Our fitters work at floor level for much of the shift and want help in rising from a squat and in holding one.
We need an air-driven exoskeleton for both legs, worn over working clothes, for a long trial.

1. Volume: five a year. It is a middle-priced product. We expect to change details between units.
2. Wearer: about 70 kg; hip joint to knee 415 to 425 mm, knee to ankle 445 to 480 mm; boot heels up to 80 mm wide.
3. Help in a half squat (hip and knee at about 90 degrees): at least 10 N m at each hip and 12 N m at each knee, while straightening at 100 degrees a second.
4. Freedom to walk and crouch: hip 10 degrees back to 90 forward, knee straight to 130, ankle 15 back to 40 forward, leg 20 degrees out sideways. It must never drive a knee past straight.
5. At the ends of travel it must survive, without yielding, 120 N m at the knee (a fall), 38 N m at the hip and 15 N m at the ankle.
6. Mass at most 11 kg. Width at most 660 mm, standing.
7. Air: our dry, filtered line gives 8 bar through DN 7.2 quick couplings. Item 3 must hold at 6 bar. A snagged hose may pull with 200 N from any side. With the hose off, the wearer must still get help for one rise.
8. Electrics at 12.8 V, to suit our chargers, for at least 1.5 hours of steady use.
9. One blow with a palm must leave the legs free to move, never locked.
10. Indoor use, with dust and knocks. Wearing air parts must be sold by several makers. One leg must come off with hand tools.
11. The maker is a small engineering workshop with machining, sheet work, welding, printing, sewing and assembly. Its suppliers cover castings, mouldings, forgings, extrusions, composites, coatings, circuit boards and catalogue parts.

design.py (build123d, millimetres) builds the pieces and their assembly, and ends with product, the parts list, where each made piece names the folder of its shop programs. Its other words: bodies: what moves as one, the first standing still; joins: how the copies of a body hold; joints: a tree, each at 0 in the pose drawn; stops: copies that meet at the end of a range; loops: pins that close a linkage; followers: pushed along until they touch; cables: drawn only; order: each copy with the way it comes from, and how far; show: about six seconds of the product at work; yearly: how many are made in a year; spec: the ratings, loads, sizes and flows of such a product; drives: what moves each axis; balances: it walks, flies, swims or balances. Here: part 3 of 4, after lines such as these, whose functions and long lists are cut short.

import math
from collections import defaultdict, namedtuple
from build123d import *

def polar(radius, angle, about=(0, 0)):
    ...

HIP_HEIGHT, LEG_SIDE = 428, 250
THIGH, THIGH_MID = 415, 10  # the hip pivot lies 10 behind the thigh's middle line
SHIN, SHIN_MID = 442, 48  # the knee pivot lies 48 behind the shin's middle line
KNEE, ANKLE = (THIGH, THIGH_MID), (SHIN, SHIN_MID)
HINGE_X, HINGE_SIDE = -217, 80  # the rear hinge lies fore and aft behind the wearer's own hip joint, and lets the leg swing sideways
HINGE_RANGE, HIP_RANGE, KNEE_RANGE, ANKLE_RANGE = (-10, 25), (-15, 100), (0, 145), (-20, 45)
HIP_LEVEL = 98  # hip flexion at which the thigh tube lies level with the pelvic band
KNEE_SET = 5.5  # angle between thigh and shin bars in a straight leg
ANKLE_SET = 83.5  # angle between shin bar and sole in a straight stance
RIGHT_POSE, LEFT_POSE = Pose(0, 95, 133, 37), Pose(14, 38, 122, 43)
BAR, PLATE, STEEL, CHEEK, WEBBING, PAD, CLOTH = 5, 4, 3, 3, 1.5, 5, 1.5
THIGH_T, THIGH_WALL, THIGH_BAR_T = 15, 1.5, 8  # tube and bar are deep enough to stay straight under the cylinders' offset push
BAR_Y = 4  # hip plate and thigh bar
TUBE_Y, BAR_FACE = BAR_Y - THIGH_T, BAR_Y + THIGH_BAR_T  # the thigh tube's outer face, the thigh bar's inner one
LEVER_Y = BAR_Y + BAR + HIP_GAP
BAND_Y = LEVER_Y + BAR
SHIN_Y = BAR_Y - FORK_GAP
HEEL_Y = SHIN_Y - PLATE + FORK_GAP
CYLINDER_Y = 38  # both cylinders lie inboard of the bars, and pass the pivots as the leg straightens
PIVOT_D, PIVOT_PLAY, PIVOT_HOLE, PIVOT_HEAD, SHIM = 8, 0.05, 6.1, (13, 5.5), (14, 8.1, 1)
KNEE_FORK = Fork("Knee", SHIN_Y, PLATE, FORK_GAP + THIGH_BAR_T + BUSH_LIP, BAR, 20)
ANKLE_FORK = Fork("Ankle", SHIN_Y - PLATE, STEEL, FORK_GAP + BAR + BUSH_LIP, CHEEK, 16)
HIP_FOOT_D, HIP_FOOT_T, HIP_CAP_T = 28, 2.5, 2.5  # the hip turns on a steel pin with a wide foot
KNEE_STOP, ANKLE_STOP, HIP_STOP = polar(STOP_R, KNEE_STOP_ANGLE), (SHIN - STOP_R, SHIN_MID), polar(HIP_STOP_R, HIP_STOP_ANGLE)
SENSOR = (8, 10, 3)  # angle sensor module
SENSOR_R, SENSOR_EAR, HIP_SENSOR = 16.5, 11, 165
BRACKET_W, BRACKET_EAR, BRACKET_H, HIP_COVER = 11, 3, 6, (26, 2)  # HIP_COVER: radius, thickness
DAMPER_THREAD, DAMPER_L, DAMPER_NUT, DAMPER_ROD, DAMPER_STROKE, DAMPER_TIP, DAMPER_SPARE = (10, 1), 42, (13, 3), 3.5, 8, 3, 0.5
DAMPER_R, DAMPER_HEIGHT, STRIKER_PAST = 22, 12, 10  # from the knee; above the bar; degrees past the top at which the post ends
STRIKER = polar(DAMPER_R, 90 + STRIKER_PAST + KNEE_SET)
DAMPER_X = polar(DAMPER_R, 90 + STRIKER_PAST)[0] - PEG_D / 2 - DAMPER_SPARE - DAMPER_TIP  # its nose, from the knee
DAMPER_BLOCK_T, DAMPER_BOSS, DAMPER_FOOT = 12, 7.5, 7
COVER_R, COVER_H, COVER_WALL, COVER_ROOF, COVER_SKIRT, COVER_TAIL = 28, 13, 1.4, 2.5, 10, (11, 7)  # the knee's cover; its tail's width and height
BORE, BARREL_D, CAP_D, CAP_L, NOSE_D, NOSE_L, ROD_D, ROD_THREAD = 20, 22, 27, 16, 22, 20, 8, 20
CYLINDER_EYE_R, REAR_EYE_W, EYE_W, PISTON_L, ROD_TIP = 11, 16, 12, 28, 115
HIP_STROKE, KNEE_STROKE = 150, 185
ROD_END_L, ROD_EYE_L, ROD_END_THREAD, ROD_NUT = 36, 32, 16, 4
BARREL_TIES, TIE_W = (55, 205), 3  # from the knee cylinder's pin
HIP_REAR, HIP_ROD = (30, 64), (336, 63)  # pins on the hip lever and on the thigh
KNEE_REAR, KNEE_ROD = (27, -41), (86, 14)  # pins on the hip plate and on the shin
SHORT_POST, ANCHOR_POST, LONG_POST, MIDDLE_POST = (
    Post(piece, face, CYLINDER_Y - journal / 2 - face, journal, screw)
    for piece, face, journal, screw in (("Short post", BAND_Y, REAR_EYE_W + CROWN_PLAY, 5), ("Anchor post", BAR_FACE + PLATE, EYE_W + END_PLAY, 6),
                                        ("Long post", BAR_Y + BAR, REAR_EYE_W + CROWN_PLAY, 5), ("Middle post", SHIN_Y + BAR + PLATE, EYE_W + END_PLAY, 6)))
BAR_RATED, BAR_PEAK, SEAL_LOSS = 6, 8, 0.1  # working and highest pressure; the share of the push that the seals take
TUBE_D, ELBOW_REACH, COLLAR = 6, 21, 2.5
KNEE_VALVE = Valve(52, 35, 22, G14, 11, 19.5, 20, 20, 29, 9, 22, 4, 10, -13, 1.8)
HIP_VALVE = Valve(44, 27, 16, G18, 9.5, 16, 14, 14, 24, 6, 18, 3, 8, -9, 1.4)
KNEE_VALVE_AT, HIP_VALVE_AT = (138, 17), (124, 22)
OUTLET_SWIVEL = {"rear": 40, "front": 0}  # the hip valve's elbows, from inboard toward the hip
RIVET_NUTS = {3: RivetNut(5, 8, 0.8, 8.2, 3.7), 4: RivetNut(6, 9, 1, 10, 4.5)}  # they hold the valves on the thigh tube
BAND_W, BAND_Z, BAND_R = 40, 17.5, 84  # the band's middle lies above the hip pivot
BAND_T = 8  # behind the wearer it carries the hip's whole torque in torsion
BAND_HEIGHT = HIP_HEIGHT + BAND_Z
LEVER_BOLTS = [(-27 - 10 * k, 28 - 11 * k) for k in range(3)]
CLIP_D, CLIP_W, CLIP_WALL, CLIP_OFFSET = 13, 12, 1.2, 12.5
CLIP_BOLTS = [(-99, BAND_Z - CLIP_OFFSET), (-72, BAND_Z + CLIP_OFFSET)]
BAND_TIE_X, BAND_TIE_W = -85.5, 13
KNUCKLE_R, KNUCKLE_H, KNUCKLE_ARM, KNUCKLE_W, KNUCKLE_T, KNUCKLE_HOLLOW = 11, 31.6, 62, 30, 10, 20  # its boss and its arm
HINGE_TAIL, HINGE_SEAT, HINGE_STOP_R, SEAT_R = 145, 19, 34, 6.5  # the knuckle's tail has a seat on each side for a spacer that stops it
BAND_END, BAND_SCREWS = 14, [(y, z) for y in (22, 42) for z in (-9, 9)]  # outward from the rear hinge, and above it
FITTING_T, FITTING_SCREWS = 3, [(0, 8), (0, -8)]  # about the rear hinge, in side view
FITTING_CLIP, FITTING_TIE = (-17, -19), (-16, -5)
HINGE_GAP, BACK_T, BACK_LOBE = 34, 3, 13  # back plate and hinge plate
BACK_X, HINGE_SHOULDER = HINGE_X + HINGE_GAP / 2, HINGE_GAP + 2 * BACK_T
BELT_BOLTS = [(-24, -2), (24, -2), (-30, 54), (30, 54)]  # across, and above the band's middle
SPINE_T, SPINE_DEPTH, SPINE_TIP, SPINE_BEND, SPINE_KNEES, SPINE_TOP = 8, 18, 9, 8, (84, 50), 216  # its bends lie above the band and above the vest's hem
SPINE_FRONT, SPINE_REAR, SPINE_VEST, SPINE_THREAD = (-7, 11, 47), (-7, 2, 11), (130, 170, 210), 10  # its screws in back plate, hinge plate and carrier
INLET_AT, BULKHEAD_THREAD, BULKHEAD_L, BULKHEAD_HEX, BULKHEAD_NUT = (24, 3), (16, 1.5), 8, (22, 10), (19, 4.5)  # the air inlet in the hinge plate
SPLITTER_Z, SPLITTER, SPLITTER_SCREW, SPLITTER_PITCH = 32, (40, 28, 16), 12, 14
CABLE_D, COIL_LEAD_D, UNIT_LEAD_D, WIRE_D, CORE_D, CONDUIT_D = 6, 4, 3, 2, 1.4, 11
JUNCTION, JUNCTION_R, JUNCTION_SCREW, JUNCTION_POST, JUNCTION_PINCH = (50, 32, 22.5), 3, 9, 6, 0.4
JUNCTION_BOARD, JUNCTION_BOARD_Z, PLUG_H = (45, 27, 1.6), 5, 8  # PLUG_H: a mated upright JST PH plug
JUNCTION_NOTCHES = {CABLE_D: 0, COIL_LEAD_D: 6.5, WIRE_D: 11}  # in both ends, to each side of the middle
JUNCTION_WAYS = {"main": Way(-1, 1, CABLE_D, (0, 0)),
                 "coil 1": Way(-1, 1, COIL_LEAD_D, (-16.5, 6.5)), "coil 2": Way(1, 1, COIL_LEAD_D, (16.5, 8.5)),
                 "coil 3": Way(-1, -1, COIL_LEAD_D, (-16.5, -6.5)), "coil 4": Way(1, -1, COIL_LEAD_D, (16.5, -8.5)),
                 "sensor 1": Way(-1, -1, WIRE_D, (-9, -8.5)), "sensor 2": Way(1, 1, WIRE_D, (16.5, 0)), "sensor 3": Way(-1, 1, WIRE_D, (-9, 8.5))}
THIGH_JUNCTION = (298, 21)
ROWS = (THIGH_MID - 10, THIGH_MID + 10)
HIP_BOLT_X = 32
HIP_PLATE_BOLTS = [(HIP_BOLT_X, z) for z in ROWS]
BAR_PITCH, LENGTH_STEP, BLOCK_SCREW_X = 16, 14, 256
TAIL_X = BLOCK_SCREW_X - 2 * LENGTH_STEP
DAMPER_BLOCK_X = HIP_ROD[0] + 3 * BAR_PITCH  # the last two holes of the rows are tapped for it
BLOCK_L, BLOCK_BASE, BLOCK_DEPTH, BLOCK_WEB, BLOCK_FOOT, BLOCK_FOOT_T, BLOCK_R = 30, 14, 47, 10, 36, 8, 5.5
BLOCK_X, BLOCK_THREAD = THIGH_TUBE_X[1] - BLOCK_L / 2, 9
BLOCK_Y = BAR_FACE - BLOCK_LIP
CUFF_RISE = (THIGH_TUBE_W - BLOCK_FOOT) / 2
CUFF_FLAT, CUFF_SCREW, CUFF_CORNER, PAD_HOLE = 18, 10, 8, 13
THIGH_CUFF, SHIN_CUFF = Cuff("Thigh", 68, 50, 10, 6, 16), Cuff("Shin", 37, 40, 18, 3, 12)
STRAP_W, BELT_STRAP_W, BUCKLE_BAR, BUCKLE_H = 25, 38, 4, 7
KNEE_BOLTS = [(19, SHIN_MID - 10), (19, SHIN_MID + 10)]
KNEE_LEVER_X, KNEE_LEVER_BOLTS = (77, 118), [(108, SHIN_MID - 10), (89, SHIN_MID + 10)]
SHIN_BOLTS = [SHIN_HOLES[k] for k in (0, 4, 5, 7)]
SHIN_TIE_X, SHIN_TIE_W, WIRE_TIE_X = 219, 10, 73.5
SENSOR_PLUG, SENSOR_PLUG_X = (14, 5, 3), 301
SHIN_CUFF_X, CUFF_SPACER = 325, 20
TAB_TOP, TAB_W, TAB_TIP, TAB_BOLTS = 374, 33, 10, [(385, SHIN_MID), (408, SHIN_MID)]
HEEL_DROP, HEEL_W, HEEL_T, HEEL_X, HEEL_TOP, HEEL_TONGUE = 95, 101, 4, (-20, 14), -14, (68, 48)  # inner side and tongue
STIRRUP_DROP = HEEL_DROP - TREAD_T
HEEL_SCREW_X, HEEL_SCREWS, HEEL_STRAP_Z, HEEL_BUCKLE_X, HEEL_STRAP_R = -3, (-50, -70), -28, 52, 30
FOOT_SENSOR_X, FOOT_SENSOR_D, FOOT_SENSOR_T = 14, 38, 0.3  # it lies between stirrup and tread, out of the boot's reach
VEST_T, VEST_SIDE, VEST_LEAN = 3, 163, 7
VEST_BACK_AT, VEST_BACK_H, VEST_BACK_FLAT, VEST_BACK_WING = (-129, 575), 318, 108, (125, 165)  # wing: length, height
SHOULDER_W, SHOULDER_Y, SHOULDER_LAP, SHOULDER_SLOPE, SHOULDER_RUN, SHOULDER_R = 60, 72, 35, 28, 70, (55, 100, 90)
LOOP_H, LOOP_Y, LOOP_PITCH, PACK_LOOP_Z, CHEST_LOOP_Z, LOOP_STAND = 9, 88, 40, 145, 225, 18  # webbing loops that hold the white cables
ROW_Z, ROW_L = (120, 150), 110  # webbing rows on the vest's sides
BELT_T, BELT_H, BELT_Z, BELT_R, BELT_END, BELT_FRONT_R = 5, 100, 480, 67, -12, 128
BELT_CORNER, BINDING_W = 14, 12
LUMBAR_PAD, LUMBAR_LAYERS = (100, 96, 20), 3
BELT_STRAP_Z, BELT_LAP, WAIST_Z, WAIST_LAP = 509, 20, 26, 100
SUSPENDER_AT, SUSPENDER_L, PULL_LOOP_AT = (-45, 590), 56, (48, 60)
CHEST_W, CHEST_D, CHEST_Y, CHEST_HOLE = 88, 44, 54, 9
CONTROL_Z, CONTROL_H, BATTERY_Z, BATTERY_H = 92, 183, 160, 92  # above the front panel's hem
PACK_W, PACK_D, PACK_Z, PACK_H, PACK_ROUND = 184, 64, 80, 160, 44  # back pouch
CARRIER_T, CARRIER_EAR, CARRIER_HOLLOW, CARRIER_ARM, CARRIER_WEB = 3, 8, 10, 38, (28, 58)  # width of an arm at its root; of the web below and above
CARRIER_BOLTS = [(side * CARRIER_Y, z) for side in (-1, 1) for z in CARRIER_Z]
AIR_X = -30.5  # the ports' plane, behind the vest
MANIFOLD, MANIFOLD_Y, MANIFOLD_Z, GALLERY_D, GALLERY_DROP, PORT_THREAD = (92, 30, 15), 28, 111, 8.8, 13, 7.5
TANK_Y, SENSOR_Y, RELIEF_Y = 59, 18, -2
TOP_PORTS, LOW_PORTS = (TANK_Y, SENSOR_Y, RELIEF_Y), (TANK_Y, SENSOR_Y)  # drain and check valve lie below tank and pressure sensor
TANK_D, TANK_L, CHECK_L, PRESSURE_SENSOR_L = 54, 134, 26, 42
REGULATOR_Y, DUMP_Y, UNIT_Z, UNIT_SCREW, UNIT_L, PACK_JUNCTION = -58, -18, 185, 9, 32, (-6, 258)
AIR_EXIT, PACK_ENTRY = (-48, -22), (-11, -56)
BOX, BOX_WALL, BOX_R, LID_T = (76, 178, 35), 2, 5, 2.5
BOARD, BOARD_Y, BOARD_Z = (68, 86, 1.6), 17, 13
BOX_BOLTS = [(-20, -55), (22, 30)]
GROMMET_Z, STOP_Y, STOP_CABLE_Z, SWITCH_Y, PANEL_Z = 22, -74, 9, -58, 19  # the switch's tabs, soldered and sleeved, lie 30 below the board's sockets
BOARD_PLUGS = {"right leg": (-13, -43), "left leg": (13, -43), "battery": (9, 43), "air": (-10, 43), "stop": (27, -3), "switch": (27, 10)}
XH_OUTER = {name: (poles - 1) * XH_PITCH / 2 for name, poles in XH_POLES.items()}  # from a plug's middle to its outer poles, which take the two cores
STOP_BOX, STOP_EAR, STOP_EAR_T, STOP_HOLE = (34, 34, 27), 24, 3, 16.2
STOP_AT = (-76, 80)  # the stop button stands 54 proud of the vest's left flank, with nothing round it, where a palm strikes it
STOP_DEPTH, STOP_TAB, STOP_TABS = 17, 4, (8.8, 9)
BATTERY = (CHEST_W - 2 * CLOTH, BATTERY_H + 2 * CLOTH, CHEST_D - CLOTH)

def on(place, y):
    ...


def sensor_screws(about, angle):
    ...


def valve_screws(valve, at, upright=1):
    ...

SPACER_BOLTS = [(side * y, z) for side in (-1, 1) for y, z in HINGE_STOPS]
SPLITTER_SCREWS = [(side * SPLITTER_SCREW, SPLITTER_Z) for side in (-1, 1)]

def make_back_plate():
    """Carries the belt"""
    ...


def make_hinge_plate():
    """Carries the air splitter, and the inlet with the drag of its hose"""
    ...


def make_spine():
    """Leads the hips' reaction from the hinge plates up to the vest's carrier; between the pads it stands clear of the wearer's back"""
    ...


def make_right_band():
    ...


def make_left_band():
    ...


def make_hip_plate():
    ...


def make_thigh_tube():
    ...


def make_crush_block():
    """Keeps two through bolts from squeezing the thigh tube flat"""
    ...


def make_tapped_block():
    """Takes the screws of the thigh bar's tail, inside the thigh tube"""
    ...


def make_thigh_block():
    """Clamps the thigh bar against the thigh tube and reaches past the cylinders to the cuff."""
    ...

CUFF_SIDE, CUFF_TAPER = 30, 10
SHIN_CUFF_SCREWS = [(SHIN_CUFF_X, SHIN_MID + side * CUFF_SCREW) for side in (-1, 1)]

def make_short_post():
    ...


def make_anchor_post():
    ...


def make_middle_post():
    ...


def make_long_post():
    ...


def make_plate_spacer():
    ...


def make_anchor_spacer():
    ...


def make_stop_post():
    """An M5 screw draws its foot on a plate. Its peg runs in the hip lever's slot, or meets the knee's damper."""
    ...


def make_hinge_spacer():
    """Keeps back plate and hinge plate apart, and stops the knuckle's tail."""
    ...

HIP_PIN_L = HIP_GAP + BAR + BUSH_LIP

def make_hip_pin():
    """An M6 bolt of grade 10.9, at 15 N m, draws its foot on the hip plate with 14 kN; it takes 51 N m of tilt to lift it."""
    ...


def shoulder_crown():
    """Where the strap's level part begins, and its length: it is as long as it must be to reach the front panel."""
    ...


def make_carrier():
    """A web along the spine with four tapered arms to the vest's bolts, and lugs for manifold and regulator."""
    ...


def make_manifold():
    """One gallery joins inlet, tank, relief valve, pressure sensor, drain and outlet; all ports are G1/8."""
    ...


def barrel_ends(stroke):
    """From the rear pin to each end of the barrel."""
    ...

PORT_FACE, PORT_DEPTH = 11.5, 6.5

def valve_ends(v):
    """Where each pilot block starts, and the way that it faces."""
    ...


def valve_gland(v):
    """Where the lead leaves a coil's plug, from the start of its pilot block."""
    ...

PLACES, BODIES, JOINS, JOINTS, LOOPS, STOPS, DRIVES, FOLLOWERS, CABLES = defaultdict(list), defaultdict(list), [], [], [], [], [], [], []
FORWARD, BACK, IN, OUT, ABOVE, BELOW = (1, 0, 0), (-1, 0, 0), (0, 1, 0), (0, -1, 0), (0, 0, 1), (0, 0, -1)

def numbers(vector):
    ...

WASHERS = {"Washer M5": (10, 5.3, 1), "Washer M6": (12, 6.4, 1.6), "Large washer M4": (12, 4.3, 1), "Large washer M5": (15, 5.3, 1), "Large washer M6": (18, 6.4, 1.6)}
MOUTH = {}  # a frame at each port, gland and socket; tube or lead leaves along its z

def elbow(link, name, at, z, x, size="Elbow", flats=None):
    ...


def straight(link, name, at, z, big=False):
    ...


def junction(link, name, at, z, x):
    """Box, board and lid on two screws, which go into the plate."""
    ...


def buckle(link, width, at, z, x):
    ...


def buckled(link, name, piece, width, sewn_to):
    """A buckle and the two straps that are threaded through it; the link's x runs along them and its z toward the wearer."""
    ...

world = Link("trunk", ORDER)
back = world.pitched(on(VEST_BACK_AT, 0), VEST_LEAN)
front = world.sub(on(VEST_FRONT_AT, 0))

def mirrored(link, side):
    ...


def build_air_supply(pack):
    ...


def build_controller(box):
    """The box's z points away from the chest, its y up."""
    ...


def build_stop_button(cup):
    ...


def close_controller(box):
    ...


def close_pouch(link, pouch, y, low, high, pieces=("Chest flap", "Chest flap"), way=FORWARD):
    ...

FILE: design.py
def loop_seats(side):
    """Frames under the cable loops, from the chest over the shoulder and down the back; x runs with the cable."""
    (x, z), level = shoulder_crown()
    crown = SHOULDER_R[1] + VEST_T
    half = mirrored(world, side)
    slope = half.pitched((x + level, -LOOP_Y, z - crown), SHOULDER_SLOPE)
    return ([mirrored(front, side).sub((LOOP_STAND, -CHEST_Y - CHEST_W / 2, CHEST_LOOP_Z), OUT, ABOVE)]
            + [slope.sub((SHOULDER_RUN / 2 + way * LOOP_PITCH / 2, 0, crown), ABOVE, BACK) for way in (1, -1)]
            + [half.sub((x + level / 2, -LOOP_Y, z), ABOVE, BACK)]
            + [mirrored(back, side).sub((-LOOP_STAND, -PACK_W / 2, PACK_LOOP_Z + k * LOOP_PITCH), OUT, BELOW) for k in (2, 1, 0)])


def build_vest():
    panel = back.put("Vest back", z=FORWARD, x=IN)
    supply = back.aside()
    build_air_supply(supply)
    back.fit("air supply", supply, BACK, 20)
    for y, z in CARRIER_BOLTS:
        back.put("Large washer M4", (VEST_T, y, z), FORWARD)
        back.bolt(4, 14, (VEST_T + 1, y, z), FORWARD, 1 + VEST_T + CARRIER_T)
    pack = back.put("Back pouch", (-PACK_D, 0, PACK_Z), FORWARD, IN, come=BACK, travel=PACK_D + 10, sew=panel)
    close_pouch(back, pack, 0, PACK_Z, PACK_Z + PACK_H + PACK_ROUND + CLOTH, ("Pack floor", "Pack lid"), BACK)
    under = MANIFOLD_Z - MANIFOLD[1]
    for piece, y in zip(("Drain valve", "Check valve"), LOW_PORTS):
        back.put(piece, (AIR_X, y, under), BELOW)
    MOUTH["check valve"] = back.sub((AIR_X, SENSOR_Y, under - CHECK_L), BELOW)

    chest = front.aside()
    bib = chest.put("Vest front", z=BACK, x=OUT)
    box = control.aside()
    build_controller(box)
    chest.fit("control box", box, FORWARD, 20)
    box = control.aside(chest.steps)
    for x, y in BOX_BOLTS:
        box.put("Large washer M4", (x, y, -VEST_T), BELOW)
        box.bolt(4, 14, (x, y, -VEST_T - 1), BELOW, 1 + VEST_T + BOX_WALL, washer="Large washer M4")
    close_controller(box)
    cup = stop_box.aside()
    build_stop_button(cup)
    chest.fit("stop button", cup, IN, 20)
    cup = stop_box.aside(chest.steps)
    for x in (-STOP_EAR, STOP_EAR):
        cup.put("Large washer M4", (x, 0, -VEST_T), BELOW)
        cup.bolt(4, 14, (x, 0, -VEST_T - 1), BELOW, 1 + VEST_T + STOP_EAR_T)
    right_pouch = chest.put("Control pouch", (CHEST_D, -CHEST_Y, CONTROL_Z + CONTROL_H / 2), BACK, OUT, come=FORWARD, travel=CHEST_D + 10, sew=bib)
    close_pouch(chest, right_pouch, -CHEST_Y, CONTROL_Z, CONTROL_Z + CONTROL_H + 2 * CLOTH)
    left_pouch = chest.put("Battery pouch", (CHEST_D, CHEST_Y, BATTERY_Z + BATTERY_H / 2), BACK, OUT, come=FORWARD, sew=bib)
    chest.put("Battery", (0, CHEST_Y, BATTERY_Z + BATTERY_H / 2), FORWARD, IN, come=ABOVE, travel=BATTERY[1] + 5)
    close_pouch(chest, left_pouch, CHEST_Y, BATTERY_Z, BATTERY_Z + BATTERY_H + 2 * CLOTH)
    world.fit("vest front", chest, FORWARD, 100)
    waist = front.sub((WEBBING, 0, WAIST_Z), BACK, IN)
    world.fit(*buckled(waist, "waist strap", "Waist strap", BELT_STRAP_W, (panel, panel)), FORWARD, 170)
    front.put("Pull loop", (0, *PULL_LOOP_AT), FORWARD, sew=bib)

    for side, pouch in ((1, right_pouch), (-1, left_pouch)):
        half = mirrored(back, side)
        strap = half.put("Shoulder strap", (VEST_T, -SHOULDER_Y, VEST_BACK_H), FORWARD, come="threaded", sew=[panel, bib])
        for seat, under in zip(loop_seats(side), [pouch] + 3 * [strap] + 3 * [pack]):
            seat.put("Cable loop", (0, 0, LOOP_H), BELOW, IN, come=ABOVE, sew=under)
        for z in ROW_Z:
            half.put("Webbing row", (VEST_SIDE - VEST_BACK_FLAT, -VEST_SIDE - WEBBING, z), IN, come=(-1, -1, 0), sew=panel)
    return panel


control = front.sub((0, -CHEST_Y, CONTROL_Z + CONTROL_H / 2), FORWARD, IN)
stop_box = front.sub(on(STOP_AT, VEST_SIDE - VEST_T), IN, ABOVE)
rear = world.sub((BACK_X, 0, BAND_HEIGHT))

def build_belt(vest):
    frame, behind, rise = rear.aside(), -HINGE_GAP - BACK_T, BELT_Z - BAND_HEIGHT
    frame.put("Back plate", (BACK_T / 2, 0, 0), x=IN)
    frame.put("Spine", come=BACK, travel=40)
    for z in SPINE_FRONT:
        frame.screw("Button screw", 4, 12, (BACK_T, 0, z), FORWARD)
    belt = frame.put("Belt", (BACK_T, 0, rise), FORWARD, IN, come=(1, 0, -1))
    for y, z in BELT_BOLTS:
        frame.put("Large washer M5", (BACK_T + BELT_T, y, z), FORWARD)
        frame.bolt(5, 16, (BACK_T + BELT_T + 1, y, z), FORWARD, 1 + BELT_T + BACK_T)
    frame.put("Belt binding", (BACK_T - WEBBING, 0, rise + (BELT_H - BINDING_W) / 2), FORWARD, IN, come="threaded", sew=belt)
    spacers = []
    for y, z in SPACER_BOLTS:
        frame.screw("Button screw", 5, 50, (BACK_T, y, z), FORWARD)
        spacers.append(frame.put("Hinge spacer", (0, y, z), BACK, travel=50))
    cheek = frame.aside()
    cheek.put("Hinge plate", (behind + BACK_T / 2, 0, 0), x=IN)
    cheek.put("Bulkhead", (behind, *INLET_AT), BACK)
    cheek.put("Bulkhead nut", (-HINGE_GAP, *INLET_AT), FORWARD)
    elbow(cheek, "inlet", (behind + BULKHEAD_L, *INLET_AT), FORWARD, ABOVE)
    cheek.put("Coupling plug", (behind - BULKHEAD_HEX[1], *INLET_AT), BACK)
    cheek.put("Splitter", (behind, 0, SPLITTER_Z), BACK)
    for y, z in SPLITTER_SCREWS:
        cheek.screw("Button screw", 4, 8, (-HINGE_GAP, y, z), FORWARD)
    frame.fit("hinge plate", cheek, BACK, 20)
    for y, z in SPACER_BOLTS:
        frame.put("Lock nut M5", (behind, y, z), BACK)
    for z in SPINE_REAR:
        frame.screw("Button screw", 4, 12, (behind, 0, z), BACK)
    layer = belt
    for k in range(LUMBAR_LAYERS):
        layer = frame.put("Lumbar pad", (BACK_T + BELT_T + k * LUMBAR_PAD[2], 0, rise), FORWARD, IN, glue=layer)
    closure = world.sub((BELT_END + BELT_FRONT_R + WEBBING, 0, BELT_STRAP_Z), BACK, IN)
    frame.fit(*buckled(closure, "belt strap", "Belt strap", BELT_STRAP_W, (belt, belt)), FORWARD, 40)
    back.fit("belt", frame, BELOW, SPINE_TOP + 15)
    for z in SPINE_VEST:
        back.screw("Button screw", 4, 12, (0, 0, z), FORWARD)
    for place in CARRIER_BOLTS:
        back.put("Back pad", (VEST_T, *place), FORWARD, IN, glue=vest)
    for side, hand in ((1, "right"), (-1, "left")):
        link = mirrored(world, side).sub(on(SUSPENDER_AT, -VEST_SIDE - WEBBING), IN, ABOVE)
        name, group = buckled(link, f"{hand} suspender", "Suspender", STRAP_W, (vest, belt))
        world.fit(name, group, ABOVE, 120)
    return spacers[:2], spacers[2:]


# ---------------------------------------------------------------- one leg
def pin_pivot(link, fork, at, washer):
    """The shoulder passes through the whole fork, and shim rings make up its length: the lock nut draws its washer on the shoulder's end.
    The ring under the head is picked to suit the plates' stock thickness, so that this end stands 0 to 0.1 proud."""
    inner = fork.face + fork.gap + fork.cheek
    end = inner + SHIM[2] - fork.shoulder
    link.put("Shim ring", on(at, inner), IN)
    link.put(f"{fork.joint} pivot screw", on(at, end), IN, travel=fork.shoulder + 14)
    for y in range(fork.face - fork.plate, end, -SHIM[2]):
        link.put("Shim ring", on(at, y), OUT)
    link.put(washer, on(at, end), OUT)
    link.put("Lock nut M6", on(at, end - WASHERS[washer][2]), OUT)


def close_fork(link, fork, cheek, thick, d, bolts, washer=None):
    """Packer, the cheek's group and nuts on the bolts that stand out of the shin, whose bar or plate has this thickness."""
    inner = fork.face + fork.gap + fork.cheek
    link.put(f"{fork.joint} packer", (0, fork.face + (thick + fork.gap) / 2, 0), come=IN, travel=22)
    link.fit(f"{link.body} {fork.joint.lower()} cheek", cheek, IN, 22)
    for place in bolts:
        if washer:
            link.put(washer, on(place, inner), IN)
        link.put(f"Lock nut M{d}", on(place, inner + (WASHERS[washer][2] if washer else 0)), IN)


def sensor_cover(link, name, piece, at, toward, height):
    """A cover on a pivot's inner side; its sensor, at this height in it, reads the ring magnet round the head of the pivot's screw."""
    seat = link.sub(at, IN, toward)
    group = seat.aside()
    cover = group.put(piece)
    group.put("Angle sensor", (SENSOR_R, 0, height), come=ABOVE if height else BELOW, glue=cover)
    link.fit(name, group, IN, 20)
    MOUTH[name] = seat.sub((SENSOR_R + SENSOR[0] / 2, 0, height + SENSOR[2] / 2), FORWARD)


def damper(thigh, name, striker):
    """It is screwed into its block until the knee's stop leaves it half a millimetre of stroke, and locked."""
    y, z = BAR_FACE + DAMPER_HEIGHT, THIGH_MID + DAMPER_R
    group, nose = thigh.aside(), (THIGH + DAMPER_X, y, z)
    group.put("Damper block", (DAMPER_BLOCK_X, BAR_FACE, THIGH_MID), IN, ABOVE)
    rod = thigh.sub(body=f"{name} rod").copy("Damper rod", nose, FORWARD)
    group.step([group.copy("Damper body", nose, FORWARD), rod], BACK, DAMPER_L)
    group.put("Damper nut", (DAMPER_BLOCK_X - DAMPER_BLOCK_T / 2, y, z), BACK, IN)
    thigh.fit(name, group, IN, 30)
    for row in ROWS:
        thigh.screw("Cap screw", 5, 14, (DAMPER_BLOCK_X, BAR_FACE + DAMPER_FOOT, row), IN)
    JOINTS.append({"name": name, "type": "slide", "on": thigh.body, "moves": f"{name} rod", "at": numbers(thigh.point(nose)),
                   "axis": numbers(thigh.way(FORWARD)), "range": [-DAMPER_STROKE, 0]})
    FOLLOWERS.append({"joint": name, "between": [rod, striker], "toward": 1})


def valve(link, name, v, at, up):
    """A 5/3 valve with its fittings; up is the way that its outlets face."""
    size, group = name.split()[1].capitalize() + " valve", link.sub(at, up, FORWARD).aside()
    parts = [group.copy(f"{size} body"), group.copy(f"{size} cap", (v.body / 2, 0, 0))]
    for (x, way), end in zip(valve_ends(v), ("rear", "front")):
        pilot = group.sub((x, 0, 0), ABOVE, (way, 0, 0))
        parts += [pilot.copy(f"{size} pilot"), pilot.copy(f"{size} coil")]
        MOUTH[f"{name} {end} coil"] = pilot.sub(valve_gland(v), FORWARD)
    group.step(parts, ABOVE, 0)
    big, top = v is KNEE_VALVE, v.tall / 2
    for way, end in ((-1, "rear"), (1, "front")):
        group.put("Throttle" if big else "Flat throttle", (way * v.exhaust, 0, -top), BELOW, FORWARD if big else IN)
        if big:
            straight(group, f"{name} {end} outlet", (way * v.outlet, 0, top), ABOVE, big)
        else:
            elbow(group, f"{name} {end} outlet", (way * v.outlet, 0, top), ABOVE, (*polar(1, -90 - OUTLET_SWIVEL[end]), 0), flats=OUT)
    elbow(group, f"{name} inlet", (0, 0, -top), BELOW, *(((-1, -1, 0), "Big elbow") if big else (BACK, "Elbow", IN)))
    link.fit(f"{name} valve", group, OUT if big else IN, 20)


def cuff(link, name, sizes, at):
    """Cuff, strap and pad; they open inboard."""
    size, radius, _, wing, thick, screw = sizes
    seat = link.sub(at, IN, ABOVE)
    seat.put(f"{size} cuff")
    strap = seat.aside()
    buckle(strap, STRAP_W, (0, 0, thick + 2 * radius + CUFF_SIDE - CUFF_TAPER + BUCKLE_BAR / 2), ABOVE, FORWARD)
    webbing = strap.put(f"{size} strap", (0, 0, thick), come="threaded")
    seat.fit(f"{name} strap", strap, ABOVE, radius + wing + 5)
    for x in (-CUFF_SCREW, CUFF_SCREW):
        seat.put("Large washer M4", (x, 0, thick + WEBBING))
        seat.screw("Button screw", 4, screw, (x, 0, thick + WEBBING + 1), ABOVE)
    seat.put(f"{size} pad", (0, 0, thick + WEBBING), travel=5, glue=webbing)


def clip(link, at, z, x, grip, length=16):
    link.put("P-clip", at, z, x)
    link.bolt(5, length, tuple(Vector(at) + Vector(z) * 2 * CLIP_WALL), z, grip + 2 * CLIP_WALL)


def build_band(hand, hinge, pelvis):
    knuckle = hinge.put("Hinge knuckle", x=OUT)
    for way in (FORWARD, BACK):
        hinge.put("Bush", (way[0] * KNUCKLE_H / 2, 0, 0), way, press=knuckle)
    band = pelvis.put(f"{hand.capitalize()} band", (0, BAND_Y, 0), come=FORWARD)
    for y, z in BAND_SCREWS:
        hinge.screw("Button screw", 5, 16, (KNUCKLE_T / 2 + BAND_T, -y, z), FORWARD)
    hinge.put("Rear fitting", (0, -KNUCKLE_ARM - FITTING_T / 2, 0), come=OUT)
    for place in FITTING_SCREWS:
        hinge.screw("Button screw", 4, 10, on(place, -KNUCKLE_ARM - FITTING_T), OUT)
    clip(hinge, on(FITTING_CLIP, -KNUCKLE_ARM), IN, BACK, FITTING_T, 12)
    lever = pelvis.put("Hip lever", (0, LEVER_Y + BAR / 2, 0), come=OUT)
    pelvis.put("Hip bush", (0, BAND_Y, 0), IN, press=lever)
    for place in LEVER_BOLTS:
        pelvis.screw("Button screw", 5, 12, on(place, LEVER_Y), OUT)
    for place in CLIP_BOLTS:
        clip(pelvis, on(place, BAND_Y + BAND_T), IN, ABOVE if place[1] < BAND_Z else BELOW, BAND_T, 25)
    pelvis.put("Band tie", (BAND_TIE_X, BAND_Y + BAND_T / 2, BAND_Z), IN, ABOVE, come="wound", tie=band)
    sensor_cover(pelvis, f"{hand} hip sensor", "Hip cover", (0, BAND_Y, 0), on(polar(1, HIP_SENSOR), 0), BRACKET_H - SENSOR[2])
    for place in sensor_screws((0, 0), HIP_SENSOR):
        pelvis.screw("Button screw", 3, 8, on(place, BAND_Y + BRACKET_EAR), IN)
    return knuckle, lever


def build_thigh(hand, thigh):
    middle = TUBE_Y + THIGH_T / 2
    tube = thigh.put("Thigh tube", (0, middle, 0))
    for piece, x, end in (("Crush block", HIP_BOLT_X, BACK), ("Tapped block", TAIL_X, FORWARD), ("Crush block", BLOCK_SCREW_X, FORWARD)):
        thigh.put(piece, (x, middle, THIGH_MID), come=end, travel=50, glue=tube)
    knee_screws, hip_screws = valve_screws(KNEE_VALVE, KNEE_VALVE_AT), valve_screws(HIP_VALVE, HIP_VALVE_AT, -1)
    for v, places, y, way in ((KNEE_VALVE, knee_screws, TUBE_Y, OUT), (HIP_VALVE, hip_screws, BAR_Y, IN)):
        for place in places:
            thigh.put(f"Rivet nut M{v.screw}", on(place, y), way, crimp=tube)
    thigh.put("Hip plate", (0, BAR_Y + BAR / 2, 0), come=IN)
    for place in HIP_PLATE_BOLTS:
        thigh.bolt(5, 30, on(place, BAR_Y + BAR), IN, BAR + THIGH_T, washer="Washer M5")
    stop = thigh.put("Stop post", on(HIP_STOP, BAR_Y + BAR), IN)
    thigh.screw("Button screw", 5, 12, on(HIP_STOP, BAR_Y), OUT)
    bar = thigh.put("Thigh bar", (0, BAR_Y + THIGH_BAR_T / 2, 0), come=IN)
    thigh.put("Knee bush", on(KNEE, BAR_FACE), IN, press=bar)
    for z in ROWS:
        thigh.put("Washer M5", (TAIL_X, BAR_FACE, z), IN)
        thigh.screw("Button screw", 5, 20, (TAIL_X, BAR_FACE + 1, z), IN)
    thigh.put("Thigh block", (BLOCK_X, BLOCK_Y, THIGH_MID), IN, ABOVE)
    for z in ROWS:
        thigh.put("Washer M5", (BLOCK_SCREW_X, TUBE_Y, z), OUT)
        thigh.screw("Cap screw", 5, 35, (BLOCK_SCREW_X, TUBE_Y - 1, z), OUT)
    thigh.put("Anchor plate", (0, BAR_Y - PLATE / 2, 0), come=OUT)
    thigh.put("Anchor spacer", on(HIP_ROD, BAR_Y), IN)
    thigh.put("Anchor plate", (0, BAR_FACE + PLATE / 2, 0), come=IN)
    for z in ROWS:
        thigh.bolt(5, 25, (HIP_ROD[0], BAR_FACE + PLATE, z), IN, THIGH_BAR_T + 2 * PLATE)
    seat = TUBE_Y - RIVET_NUTS[KNEE_VALVE.screw].rim
    valve(thigh, f"{hand} knee", KNEE_VALVE, on(KNEE_VALVE_AT, seat - KNEE_VALVE.thick / 2), ABOVE)
    for place in knee_screws:
        thigh.screw("Cap screw", 4, 30, on(place, seat + KNEE_VALVE.sunk - KNEE_VALVE.thick), OUT)
    seat = BAR_Y + RIVET_NUTS[HIP_VALVE.screw].rim
    valve(thigh, f"{hand} hip", HIP_VALVE, on(HIP_VALVE_AT, seat + HIP_VALVE.thick / 2), BELOW)
    for place in hip_screws:
        thigh.screw("Button screw", 3, 25, on(place, seat + HIP_VALVE.thick - HIP_VALVE.sunk), IN)
    junction(thigh, f"{hand} junction", on(THIGH_JUNCTION, BAR_FACE), IN, FORWARD)
    return stop, bar


def build_shin(hand, shin):
    face = SHIN_Y - PLATE
    bar = shin.put("Shin bar", (0, SHIN_Y + BAR / 2, 0))
    knee_plate = shin.put("Knee plate", (0, SHIN_Y - PLATE / 2, 0), come=OUT)
    knee_dowel = shin.put("Knee dowel", on(KNEE_STOP, face), IN, press=knee_plate)
    for place in KNEE_BOLTS:
        shin.put("Dowel sleeve", on(place, face), IN, come=OUT)
        shin.put("Large washer M6", on(place, face), OUT)
        shin.screw("Button screw", 6, 30, on(place, face - WASHERS["Large washer M6"][2]), OUT)
    shin.put("Knee lever", (0, SHIN_Y - PLATE / 2, 0), come=OUT)
    shin.put("Plate spacer", on(KNEE_ROD, SHIN_Y), IN)
    shin.put("Knee lever", (0, SHIN_Y + BAR + PLATE / 2, 0), come=IN)
    for place in KNEE_LEVER_BOLTS:
        shin.bolt(5, 20, on(place, face), OUT, BAR + 2 * PLATE)
    shin_plate = shin.put("Shin plate", (SHIN_CUFF_X, face, SHIN_MID), OUT)
    shin.put("Sensor plug", (SENSOR_PLUG_X, face, SHIN_MID), OUT, glue=shin_plate)
    for x in SHIN_BOLTS:
        shin.bolt(5, 16, (x, face, SHIN_MID), OUT, PLATE + BAR)
    for piece, x, inside in (("Wire tie", WIRE_TIE_X, bar), ("Shin tie", SHIN_TIE_X, shin_plate)):
        shin.put(piece, (x, (face - WIRE_D + SHIN_Y + BAR) / 2, SHIN_MID), IN, ABOVE, come="wound", tie=inside)
    tab = shin.put("Ankle tab", (0, face - STEEL / 2, 0), come=OUT)
    ankle_dowel = shin.put("Stop dowel", on(ANKLE_STOP, face - STEEL), IN, press=tab)
    for place in TAB_BOLTS:
        shin.screw("Button screw", 5, 20, on(place, face - STEEL), OUT)
    for place in SHIN_CUFF_SCREWS:
        shin.put("Threaded spacer", on(place, SHIN_Y), IN)
        shin.screw("Countersunk screw", 4, 12, on(place, face), OUT)
    cuff(shin, f"{hand} shin", SHIN_CUFF, (SHIN_CUFF_X, SHIN_Y + CUFF_SPACER, SHIN_MID))
    return knee_dowel, ankle_dowel


def build_heel(hand, heel):
    outer, inner = HEEL_Y + BAR, HEEL_Y + BAR + HEEL_W
    heel_plate = heel.put("Heel plate", (0, HEEL_Y + BAR / 2, 0))
    heel.put("Bush", (0, outer, 0), IN, press=heel_plate)
    stirrup = heel.put("Heel stirrup", (0, outer + HEEL_W / 2, -STIRRUP_DROP), come=IN)
    for z in HEEL_SCREWS:
        heel.put("Washer M5", (HEEL_SCREW_X, outer + HEEL_T, z), IN)
        heel.screw("Button screw", 5, 10, (HEEL_SCREW_X, outer + HEEL_T + 1, z), IN)
    heel.put("Foot sensor", (FOOT_SENSOR_X, outer + HEEL_W / 2, -STIRRUP_DROP - FOOT_SENSOR_T), come=BELOW, glue=stirrup)
    heel.put("Heel tread", (0, outer + HEEL_W / 2, -HEEL_DROP), come=BELOW, glue=stirrup)
    strap = heel.aside()
    buckle(strap, STRAP_W, (HEEL_BUCKLE_X, outer + HEEL_T - BUCKLE_BAR / 2, HEEL_STRAP_Z), OUT, FORWARD)
    strap.put("Heel strap", (HEEL_BUCKLE_X, inner - HEEL_T, HEEL_STRAP_Z), OUT, come="threaded")
    heel.fit(f"{hand} heel strap", strap, ABOVE, 70)
    for y, way in ((outer + HEEL_T + WEBBING, IN), (inner - HEEL_T - WEBBING, OUT)):
        heel.put("Large washer M4", (HEEL_SCREW_X, y, HEEL_STRAP_Z), way)
    heel.screw("Button screw", 4, 12, (HEEL_SCREW_X, outer + HEEL_T + WEBBING + 1, HEEL_STRAP_Z), IN)
    heel.bolt(4, 12, (HEEL_SCREW_X, inner - HEEL_T - WEBBING - 1, HEEL_STRAP_Z), OUT, 1 + WEBBING + HEEL_T)
    return heel_plate


def cylinder(name, stroke, rear_post, rod_post, ports, elbows):
    """A cylinder between two posts, each (link, place, post, thickness of the plates, length of the screw)."""
    (base, at, *_), (lever, to, *_) = rear_post, rod_post
    size = name.split()[1].capitalize() + " cylinder"
    end, reach = ("Rod end", ROD_END_L) if "hip" in name else ("Rod eye", ROD_EYE_L)
    closed = ROD_TIP + stroke - ROD_END_THREAD + reach  # from pin to pin
    posts = [link.put(sizes.piece, on(place, sizes.face), IN) for link, place, sizes, *_ in (rear_post, rod_post)]
    pins = base.point(on(at, CYLINDER_Y)), lever.point(on(to, CYLINDER_Y))
    span = pins[1] - pins[0]
    barrel = base.pitched(on(at, CYLINDER_Y), -math.degrees(math.atan2(span.dot(base.way(ABOVE)), span.dot(base.way(FORWARD)))), f"{name} barrel").aside()
    out = span.length - closed
    rod = barrel.sub((out, 0, 0), body=f"{name} rod")
    starts = barrel_ends(stroke)[0] - CAP_L, barrel_ends(stroke)[1]
    parts = [barrel.copy(f"{size} barrel", z=FORWARD), rod.copy(f"{size} rod", z=FORWARD)]
    parts += [barrel.copy(f"{size} {cap} cap", (x, 0, 0), FORWARD, ports) for cap, x in zip(("rear", "front"), starts)]
    barrel.step(parts, IN, 0)
    for cap, x, way in zip(("rear", "front"), starts, elbows):
        elbow(barrel, f"{name} {cap} port", (x + CAP_L / 2, 0, ports[2] * PORT_FACE), ports, way)
    for x in BARREL_TIES if "knee" in name else ():
        barrel.put("Barrel tie", (x, 0, 0), FORWARD, BELOW, come="wound", tie=parts[0])
    rod.put("Thin nut M8", (closed - reach - ROD_NUT, 0, 0), FORWARD, travel=ROD_THREAD + 3)
    rod.step([rod.copy(piece, (closed, 0, 0), FORWARD) for piece in (end, f"{end} ball")], FORWARD, ROD_THREAD)
    base.fit(f"{name} cylinder", barrel, IN, 30)
    for link, place, sizes, thick, screw in (rear_post, rod_post):
        top, washer = sizes.face + sizes.length + sizes.journal, f"Washer M{sizes.screw}"
        link.put(washer, on(place, top), IN)
        top += WASHERS[washer][2]
        link.bolt(sizes.screw, screw, on(place, top), IN, top - sizes.face + thick)
    JOINTS.append({"name": f"{name} swivel", "type": "hinge", "on": base.body, "moves": barrel.body, "at": numbers(pins[0]), "axis": base.axis(IN)})
    JOINTS.append({"name": f"{name} stroke", "type": "slide", "on": barrel.body, "moves": rod.body, "at": numbers(pins[0]),
                   "axis": numbers(span.normalized()), "range": numbers((-out, stroke - out))})
    LOOPS.append({"between": [rod.body, lever.body], "at": numbers(pins[1]), "axis": base.axis(IN)})
    return posts[0], parts[:2]


Leg = namedtuple("Leg", "hand trunk hinge pelvis thigh shin heel")


def torque(lever, bar):
    """N m of a cylinder that pushes square to its lever."""
    return round((1 - SEAL_LOSS) * bar / 10 * math.pi * BORE ** 2 / 4 * math.hypot(*lever) / 1000, 1)


def build_leg(hand, side, pose, spacers):
    trunk = mirrored(world, side)
    cos, sin = polar(1, pose.hinge)
    pin = (HINGE_X, -HINGE_SIDE, BAND_HEIGHT)
    hinge = trunk.sub(pin, (0, sin, cos), FORWARD, f"{hand} band").aside()
    pelvis = hinge.sub((-HINGE_X, HINGE_SIDE - LEG_SIDE, -BAND_Z))
    thigh = pelvis.pitched((0, 0, 0), HIP_LEVEL - pose.hip, f"{hand} thigh")
    shin = thigh.pitched(on(KNEE, 0), KNEE_SET + pose.knee, f"{hand} shin")
    heel = shin.pitched(on(ANKLE, 0), ANKLE_SET - 180 - pose.ankle, f"{hand} heel")

    knuckle, lever = build_band(hand, hinge, pelvis)
    group = thigh.aside()
    hip_stop, bar = build_thigh(hand, group)
    foot = BAR_Y + BAR
    group.put("Hip pin", (0, foot, 0), IN)
    group.put("Thrust washer", (0, foot + HIP_FOOT_T, 0), IN)
    pelvis.put("Hip shim", (0, LEVER_Y, 0), OUT)
    thigh.fit(f"{hand} thigh", group, OUT, 60)
    cap, top = thigh.put("Hip cap", (0, foot + HIP_PIN_L, 0), IN), foot + HIP_PIN_L + HIP_CAP_T
    thigh.bolt(6, 30, (0, top, 0), IN, top - BAR_Y, washer="Washer M6", kind="Hexagon bolt", nut="Hip nut")
    thigh.put("Ring magnet", (0, top, 0), IN, glue=cap)
    group = shin.aside()
    knee_dowel, ankle_dowel = build_shin(hand, group)
    group.put("Knee washer", (0, SHIN_Y, 0), IN, on(KNEE_STOP, 0))
    shin.fit(f"{hand} shin", group, OUT, 130)
    group, y = shin.aside(), KNEE_FORK.face + KNEE_FORK.gap
    cheek = group.put(f"{hand.capitalize()} knee cheek", (0, y + KNEE_FORK.cheek / 2, 0))
    striker = group.put("Stop post", on(STRIKER, y + KNEE_FORK.cheek), IN)
    group.screw("Countersunk screw", 5, 12, on(STRIKER, y), OUT)
    close_fork(shin, KNEE_FORK, group, BAR, 6, KNEE_BOLTS, "Washer M6")
    pin_pivot(shin, KNEE_FORK, (0, 0), "Large washer M6")
    shin.put("Ring magnet", (0, y + KNEE_FORK.cheek, 0), IN, glue=cheek)
    damper(thigh, f"{hand} knee damper", striker)
    sensor_cover(thigh, f"{hand} knee sensor", "Knee cover", on(KNEE, BAR_FACE + DAMPER_FOOT), BACK, 0)
    thigh.screw("Button screw", 3, 12, (DAMPER_BLOCK_X, BAR_FACE + DAMPER_FOOT + COVER_TAIL[1], THIGH_MID), IN)
    shin.put("Fork washer", on(ANKLE, SHIN_Y - PLATE), IN)
    group = heel.aside()
    heel_plate = build_heel(hand, group)
    heel.fit(f"{hand} heel", group, IN, 20)
    group = shin.aside()
    group.put("Ankle cheek", (0, ANKLE_FORK.face + ANKLE_FORK.gap + CHEEK / 2, 0))
    close_fork(shin, ANKLE_FORK, group, PLATE, 5, TAB_BOLTS)
    pin_pivot(shin, ANKLE_FORK, ANKLE, "Washer M6")

    _, hip_drive = cylinder(f"{hand} hip", HIP_STROKE, (pelvis, HIP_REAR, SHORT_POST, BAR, 45), (thigh, HIP_ROD, ANCHOR_POST, THIGH_BAR_T + 2 * PLATE, 55),
                            ABOVE, (BACK, BACK))
    knee_post, knee_drive = cylinder(f"{hand} knee", KNEE_STROKE, (thigh, KNEE_REAR, LONG_POST, BAR, 55), (shin, KNEE_ROD, MIDDLE_POST, BAR + 2 * PLATE, 55),
                                     BELOW, (OUT, (-1, -2, 0)))
    cuff(thigh, f"{hand} thigh", THIGH_CUFF, (BLOCK_X, BLOCK_Y + BLOCK_DEPTH, THIGH_MID + CUFF_RISE))

    trunk.fit(f"{hand} leg", hinge, (0, *polar(1, 360 - HINGE_TAIL - pose.hinge)), 60)  # the knuckle's tail goes in between its spacers
    behind = BACK_X - HINGE_GAP - BACK_T
    trunk.put("Hinge screw", (behind, *pin[1:]), FORWARD, travel=HINGE_SHOULDER + 24)
    trunk.put("Washer M6", (behind, *pin[1:]), BACK)
    trunk.put("Lock nut M6", (behind - WASHERS["Washer M6"][2], *pin[1:]), BACK)

    trunk.hinge(f"{hand} rear hinge", hinge, pin, BACK, HINGE_RANGE, pose.hinge, holds_by="load", lifted=True)
    pelvis.hinge(f"{hand} hip", thigh, (0, LEVER_Y, 0), OUT, HIP_RANGE, pose.hip, lifted=True)
    thigh.hinge(f"{hand} knee", shin, on(KNEE, BAR_Y), IN, KNEE_RANGE, pose.knee, lifted=True)
    shin.hinge(f"{hand} ankle", heel, on(ANKLE, HEEL_Y), OUT, ANKLE_RANGE, pose.ankle, holds_by="load", lifted=True)
    for joint, limits, now, stops, met in (("rear hinge", HINGE_RANGE, pose.hinge, spacers, knuckle), ("hip", HIP_RANGE, pose.hip, [knee_post, hip_stop], lever),
                                           ("knee", KNEE_RANGE, pose.knee, 2 * [knee_dowel], bar), ("ankle", ANKLE_RANGE, pose.ankle, 2 * [ankle_dowel], heel_plate)):
        STOPS.extend({"joint": f"{hand} {joint}", "at": limit - now, "between": [stop, met]} for limit, stop in zip(limits, stops))
    # The ratings hold for straightening from a half squat. A deep squat gets four fifths of them, a straight knee almost nothing,
    for joint, parts, arm in (("hip", hip_drive, HIP_REAR), ("knee", knee_drive, KNEE_ROD)):
        DRIVES.append({"joint": f"{hand} {joint}", "by": parts, "rated": torque(arm, BAR_RATED), "peak": torque(arm, BAR_PEAK), "speed": 120, "brake": False})
    return Leg(hand, trunk, hinge, pelvis, thigh, shin, heel)


SPACERS = build_belt(build_vest())
LEGS = [build_leg("right", 1, RIGHT_POSE, SPACERS[0]), build_leg("left", -1, LEFT_POSE, SPACERS[1])]


# ================================================================ tubes and cables
BLACK, WHITE, YELLOW, GREY = "black rubber", "white plastic", "#d3c58a plastic", "#cfcdc4 plastic"
SPLITTER_X = -HINGE_GAP - BACK_T - SPLITTER[2] / 2


def via(link, at, way=None):
    return [link.body, numbers(link.point(at))] + ([numbers(link.way(way).normalized())] if way else [])


def along(link, *points):
    return [via(link, at) for at in points]


def leaves(mouth, depth=0):
    return via(MOUTH[mouth] if isinstance(mouth, str) else mouth, (0, 0, -depth), ABOVE)


def enters(mouth, depth=0):
    return via(MOUTH[mouth] if isinstance(mouth, str) else mouth, (0, 0, -depth), BELOW)


def board_plug(name, way, pin=0):
    """The mouth of a plug on the board: at its edge, or upright."""
    x, y = BOARD_PLUGS[name]
    return control.sub((x, BOARD_Y + y + pin, BOARD_Z + BOARD[2] + (10 if way == ABOVE else 4)), way)


def cable(d, finish, *points):
    CABLES.append({"d": d, "finish": finish, "through": list(points)})


def plugged(box, name):
    """Lays a lead's cores from its notch to its socket, and gives the lead's last two points."""
    (end, side, d, socket), tray = JUNCTION_WAYS[name], MOUTH[box]
    outside, inside = (via(tray, (end * x, side * JUNCTION_NOTCHES[d], JUNCTION[2] - (d - JUNCTION_PINCH) / 2), (-end, 0, 0))
                       for x in (JUNCTION[0] / 2 + 1, JUNCTION[0] / 2 - BOX_WALL))
    past_post = along(tray, (-JUNCTION_SCREW, -5, JUNCTION[2] - 2)) if name == "main" else []
    cable(CORE_D, BLACK, inside, *past_post, via(tray, (*socket, JUNCTION_BOARD_Z + JUNCTION_BOARD[2] + PLUG_H), BELOW))
    return outside, inside


def lay_air_supply():
    low, high = UNIT_Z - UNIT_L / 2 - 1, UNIT_Z + UNIT_L / 2 + 1
    # Both yellow tubes bow sideways, with slack for the vest's highest setting: the inlet's is 215 long and the splitter's 304
    cable(TUBE_D, YELLOW, leaves("inlet", 5), *along(world, (-227, 48, 525), (-199, 46, 570)), enters("check valve", -6), enters("check valve", 5))
    cable(TUBE_D, BLACK, leaves("manifold", 12), leaves("manifold", -COLLAR), via(back, (AIR_X, REGULATOR_Y, MANIFOLD_Z + 10), ABOVE), via(back, (AIR_X, REGULATOR_Y, low), ABOVE))
    cable(TUBE_D, BLACK, via(back, (AIR_X, REGULATOR_Y, high), ABOVE), via(back, (AIR_X, (REGULATOR_Y + DUMP_Y) / 2, high + 23), IN), via(back, (AIR_X, DUMP_Y, high), BELOW))
    cable(TUBE_D, YELLOW, via(back, (AIR_X, DUMP_Y, low), BELOW), via(back, (*AIR_EXIT, MANIFOLD_Z), BELOW), via(back, (*AIR_EXIT, PACK_Z - 8), BELOW),
          *along(world, (-168, -47, 594), (-191, -30, 553)), via(rear, (SPLITTER_X, 0, SPLITTER_Z + SPLITTER[1] / 2 + 1), BELOW))
    cable(COIL_LEAD_D, BLACK, via(back, (-48, DUMP_Y, UNIT_Z + 11), ABOVE), *along(back, (-47, -31, 222), (-38, -50, 238), (-26, -48, 250)), *plugged("pack junction", "coil 1"))
    cable(WIRE_D, BLACK, via(back, (AIR_X, SENSOR_Y, MANIFOLD_Z + PRESSURE_SENSOR_L), ABOVE), *along(back, (-26, 22, 205), (-23, 29, 238)), *plugged("pack junction", "sensor 2"))


def sleeve_start(trunk):
    """Behind the belt each leg's cable runs on in a black sleeve."""
    return via(trunk, (-206, -32, 541), (-0.6, 0.1, -1))

def lay_chest():
    top, lid = BOX[1] / 2, PACK_Z + PACK_H + PACK_ROUND
    cable(CABLE_D, BLACK, via(front, (GROMMET_Z, CHEST_Y - CHEST_HOLE, BATTERY_Z + BATTERY_H + CLOTH), ABOVE),
          via(front, (GROMMET_Z, 22, 280), (0, -1, 0.5)), via(front, (GROMMET_Z, -25, 296), OUT),
          via(control, (CHEST_HOLE, top + 5, GROMMET_Z), OUT), enters(board_plug("battery", IN)))
    cable(CABLE_D, WHITE, leaves(board_plug("air", IN)), via(control, (-CHEST_HOLE, top + 6, GROMMET_Z), IN),
          *along(world, (172, -62, 890), (118, -62, 905), (55, -64, 940), (-10, -64, 947), (-69, -62, 932), (-96, -58, 890)),
          via(back, (*PACK_ENTRY, lid + 3), BELOW), *plugged("pack junction", "main"))
    wall, high = BOX[0] / 2, BOX[2] - 6
    ends = via(stop_box, (0, STOP_BOX[1] / 2 - 4, STOP_CABLE_Z), IN), via(control, (wall - 6, STOP_Y, STOP_CABLE_Z), BACK)
    cable(UNIT_LEAD_D, BLACK, ends[0], *along(front, (-46, 166, 81), (-10, 149, 88), (4, 112, 96), (5, 60, 104)), ends[1])
    for side in (-1, 1):
        cable(CORE_D, BLACK, via(stop_box, (side * STOP_TABS[0] / 2, STOP_TABS[1] / 2, STOP_BOX[2] - STOP_DEPTH - STOP_TAB + 1), IN), ends[0])
        starts = {"stop": [ends[1], via(control, (28 + side, SWITCH_Y, 5), IN), *along(control, (31 + side, -42, 12), (30 + side, -26, high - 3))],
                  "switch": [via(control, (wall - 15, SWITCH_Y + 2.4, PANEL_Z + side * 3.5), IN), *along(control, (26 + side, -40, high - 2 + side), (18 + side, -12, high + 1 + side))]}
        for name, start in starts.items():
            x, y = BOARD_PLUGS[name]
            cable(CORE_D, BLACK, *start, via(control, (x - 7, BOARD_Y + y + side * XH_OUTER[name], high + 2), FORWARD), enters(board_plug(name, ABOVE, side * XH_OUTER[name])))
    low = -top - 6
    starts = ([leaves(board_plug("right leg", OUT)), via(control, (-CHEST_HOLE, low, GROMMET_Z), OUT), *along(front, (19, -78, 60), (2, -130, 46), (-6, -148, 76))],
              [leaves(board_plug("left leg", OUT)), via(control, (CHEST_HOLE, low, GROMMET_Z), OUT),
               *along(front, (22, -22, 62), (20, 20, 76), (16, 50, 81), (14, 95, 76))])
    for side, start in zip((1, -1), starts):
        half = mirrored(world, side)
        chest, *loops = [[via(seat, (x, 0, CABLE_D / 2 + 0.7), FORWARD) for x in (-STRAP_W / 2, STRAP_W / 2)] for seat in loop_seats(side)]
        cable(CABLE_D, WHITE, *start, *along(half, (190, -120, 715), (196, -107, 765)), *chest, *along(half, (187, -111, 856), (163, -106, 884)),
              *loops[0], *loops[1], via(half, (45, -LOOP_Y, 945)), *loops[2], *along(half, (-60, -92, 940), (-93, -100, 895), (-113, -99, 850)),
              *loops[3], *loops[4], *loops[5], *along(half, (-146, -95, 655), (-175, -58, 592)), sleeve_start(half))


def lay_leg(leg, side):
    hand, trunk, hinge, pelvis, thigh, shin, heel = leg
    hip, knee, box = f"{hand} hip", f"{hand} knee", f"{hand} junction"
    cable(TUBE_D, BLACK, leaves(f"{knee} rear outlet", 5), *along(thigh, (107, -21, 71), (65, -23, 64), (29, -28, 24), (14, -20, -24), (24, -12, -58)),
          enters(f"{knee} rear port", 5))
    cable(TUBE_D, BLACK, leaves(f"{knee} front outlet", 5), *along(thigh, (171, -22, 71), (210, -36, 58), (232, -40, 20), (233, -26, -39)),
          enters(f"{knee} front port", -26), enters(f"{knee} front port", 5))
    # The hip cylinder's rear port draws away from the valve as the leg straightens; its tube is 280 long, and lies in a wide bow
    bow = {"right": [(85, 51, -9), (44, 77, 2), (-20, 58, 26), (-33, 48, 62), (-9, 40, 90)],
           "left": [(80, 61, -10), (32, 77, -1), (-46, 65, 17), (-68, 56, 42), (-63, 44, 70)]}
    cable(TUBE_D, BLACK, leaves(f"{hip} rear outlet", 5), *along(thigh, *bow[hand]), enters(f"{hip} rear port", 5))
    # Its front port draws away as the hip bends; that tube is 175 long on both legs
    bow = {"right": [(142, 64, 18)], "left": [(114, 65, 14), (101, 56, 64)]}
    cable(TUBE_D, BLACK, leaves(f"{hip} front outlet", 5), *along(thigh, *bow[hand]), enters(f"{hip} front port", -14), enters(f"{hip} front port", 5))

    clips = BAND_Y + BAND_T + CLIP_WALL + CLIP_D / 2
    ways = ((1, [(-2, 56, 3), (32, 51, -6), (47, 27, 4), (52, 15, 32), (74, 12, 48)], hip), (-1, [(2, 63, -6), (35, 57, -12), (58, 26, -18), (68, 5, -26), (77, -20, -27), (90, -35, -22), (111, -41, -17.5)], knee))
    for up, way, name in ways:
        z = BAND_Z + up * 3.1
        cable(TUBE_D, BLACK, via(mirrored(rear, side), (SPLITTER_X, -SPLITTER[0] / 2 - 1, SPLITTER_Z + up * SPLITTER_PITCH / 2), OUT),
              via(trunk, (-247 + up * 4, -58, BAND_HEIGHT + 44 + up * 6)), *along(hinge, (-8, -14, 54 + up * 4), (22, -70, 33 + up * 4), (60, -108, 8 + up * 4)),
              via(pelvis, (CLIP_BOLTS[0][0] - 8, clips, z), FORWARD), via(pelvis, (CLIP_BOLTS[1][0] + 8, clips, z), FORWARD),
              via(pelvis, (-32, 50 - up * 3, z - 6)), *along(thigh, *way), enters(f"{name} inlet", 5))

    loop = (FITTING_CLIP[0] - CLIP_OFFSET, CLIP_WALL + CLIP_D / 2 - KNUCKLE_ARM, FITTING_CLIP[1])
    conduit = [via(hinge, (-12, -68, 23), (2, -1, 0.7)), *along(hinge, (33, -94, 36)), *along(pelvis, (-119, 46, 62), (-72, 48, 63)), via(pelvis, (-40, 58, 48), (1, 0.3, -0.9))]
    cable(CABLE_D, BLACK, sleeve_start(trunk), *along(trunk, (-232, -33, 506), (-258, -41, 478), (-265, -70, 445)), via(hinge, (-48, -20, -38)), via(hinge, loop, ABOVE), via(hinge, (-26, -58, 8)), conduit[0])
    cable(CONDUIT_D, "#1b1d22 plastic", *conduit)
    tie = on(FITTING_TIE, -KNUCKLE_ARM - FITTING_T)  # a loop of cord holds the conduit's end to the rear fitting
    cable(WIRE_D, BLACK, via(hinge, tie, IN), *along(hinge, (-24, -52, -2), (-38, -58, -3), (-45, -64, 3), (-39, -68, 11), (-26, -69, 13)), via(hinge, (-11, -70, 18)))
    cable(CABLE_D, BLACK, conduit[-1], via(pelvis, (-24, 66, 12)), *along(thigh, (-10, 69, -20), (28, 67, -24), (72, 57, 2), (125, 46, 9), (190, 36, 15)), *plugged(box, "main"))

    cable(COIL_LEAD_D, BLACK, leaves(f"{hip} rear coil", 2), via(thigh, (45, 25, -9), IN), via(thigh, (60, 38, -8), (1, 0, 0.3)),
          *along(thigh, (105, 30, 8), (165, 27, 10)), *plugged(box, "coil 1"))
    cable(COIL_LEAD_D, BLACK, leaves(f"{hip} front coil", 2), via(thigh, (218, 20, -1), (1, 0.7, 0)), via(thigh, (238, 25.5, 1), FORWARD), via(thigh, (266, 25.5, 1), FORWARD),
          *along(thigh, (300, 22, 1), (342, 21.5, -4), (356, 26, 5), (346, 33, 14)), *plugged(box, "coil 2"))
    cable(COIL_LEAD_D, WHITE, leaves(f"{knee} rear coil", 2), via(thigh, (45, -12, 56), (0, 0.7, 1)), via(thigh, (61, -2, 65), FORWARD),
          *along(thigh, (130, 2, 62), (188, 14, 44)), via(thigh, (234, 31, 27), FORWARD), *plugged(box, "coil 3"))
    cable(COIL_LEAD_D, BLACK, leaves(f"{knee} front coil", 2), *along(thigh, (268, -10, 47), (300, 14, 44), (338, 20, 45), (353, 27, 37), (344, 33, 28)), *plugged(box, "coil 4"))
    cable(WIRE_D, BLACK, leaves(f"{hip} sensor"), via(pelvis, (-27, 33, 7), IN), via(pelvis, (-14, 55, 10)),
          *along(thigh, (25, 57, 6), (110, 40, 14), (195, 35, 24)), via(thigh, (262, 32, 27.5), FORWARD), *plugged(box, "sensor 1"))
    cable(WIRE_D, BLACK, leaves(f"{knee} sensor"), via(thigh, (392.6, 24, 10), IN), *along(thigh, (388, 29, 10), (366, 29, 11), (346, 28, 10)), *plugged(box, "sensor 2"))
    bar, plug = shin.sub((0, SHIN_Y, 0)), -PLATE - SENSOR_PLUG[2] / 2
    cable(WIRE_D, GREY, via(bar, (SENSOR_PLUG_X - SENSOR_PLUG[0] / 2, plug, SHIN_MID), BACK), *along(bar, (272, -5.5, 54.5), (235, -5.2, 54.5)), via(bar, (SHIN_TIE_X, -5, 54), BACK),
          *along(bar, (205, -5.2, 55), (175, -5.5, 55), (128, -5.5, 55), (104, -6, 50), (86, -5.5, 50)), via(bar, (WIRE_TIE_X, -5, 52), BACK),
          *along(bar, (45, -4, 51), (19, -8, SHIN_MID), (2, -10, 46), (-6, -13, 30)),
          *along(thigh, (400, -9, -15), (364, -3, 10), (336, -4, 10), (308, -1, 4), (288, -1, -4), (277, 0, -15), (271, 14, -16), (269.5, 21, -4), (266, 29, 6)), *plugged(box, "sensor 3"))
    # The heel's lead has slack for a longer shin, which lies in a loop on the cuff's rear wing.
    slack = [(319, 8, 66), (318, 15, 48), (319, 19, 23), (321, 30.5, 0.5), (319, 56, -11.4), (326, 65, -11.4), (333, 56, -11.4), (329, 30.5, 0.5), (331, 19, 23), (342, 12, 47)]
    edge, sole = HEEL_X[0] - WIRE_D / 2, WIRE_D / 2 - STIRRUP_DROP
    cable(WIRE_D, GREY, via(bar, (SENSOR_PLUG_X + SENSOR_PLUG[0] / 2, plug, SHIN_MID), FORWARD), *along(bar, (317, -7, 60), (322, -2, 70.5), *slack, (370, 7, 66), (410, 14, 62)),
          *along(heel, (-4, 19, 14), (-16, 12, -4)), via(heel, (edge, 7, -22), BELOW), via(heel, (edge, 7, -78), BELOW), via(heel, (edge, 22, sole), IN),
          via(heel, (edge, HEEL_Y + BAR + HEEL_W / 2, sole), IN))


lay_air_supply()
lay_chest()
for leg, side in zip(LEGS, (1, -1)):
    lay_leg(leg, side)


def copies(name, piece):
    return [place * piece for place in PLACES[name]]


if __name__ == "__main__":
    assembly = Compound(children=[
        *copies("Back plate", make_back_plate()),  # Back plate
        *copies("Right band", make_right_band()),  # Right band
        *copies("Left band", make_left_band()),  # Left band
        *copies("Hip plate", make_hip_plate()),  # Hip plate
        *copies("Thigh tube", make_thigh_tube()),  # Thigh tube
        *copies("Crush block", make_crush_block()),  # Crush block
        *copies("Tapped block", make_tapped_block()),  # Tapped block
        *copies("Thigh block", make_thigh_block()),  # Thigh block
        *copies("Manifold", make_manifold()),  # Manifold
        *copies("Plate spacer", make_plate_spacer()),  # Plate spacer
        *copies("Anchor spacer", make_anchor_spacer()),  # Anchor spacer
        *copies("Short post", make_short_post()),  # Short post
        *copies("Anchor post", make_anchor_post()),  # Anchor post
        *copies("Middle post", make_middle_post()),  # Middle post
        *copies("Long post", make_long_post()),  # Long post
        *copies("Stop post", make_stop_post()),  # Stop post
        *copies("Carrier", make_carrier()),  # Carrier
        *copies("Hinge plate", make_hinge_plate()),  # Hinge plate
        *copies("Spine", make_spine()),  # Spine
        *copies("Hinge spacer", make_hinge_spacer()),  # Hinge spacer
        *copies("Hip pin", make_hip_pin()),  # Hip pin
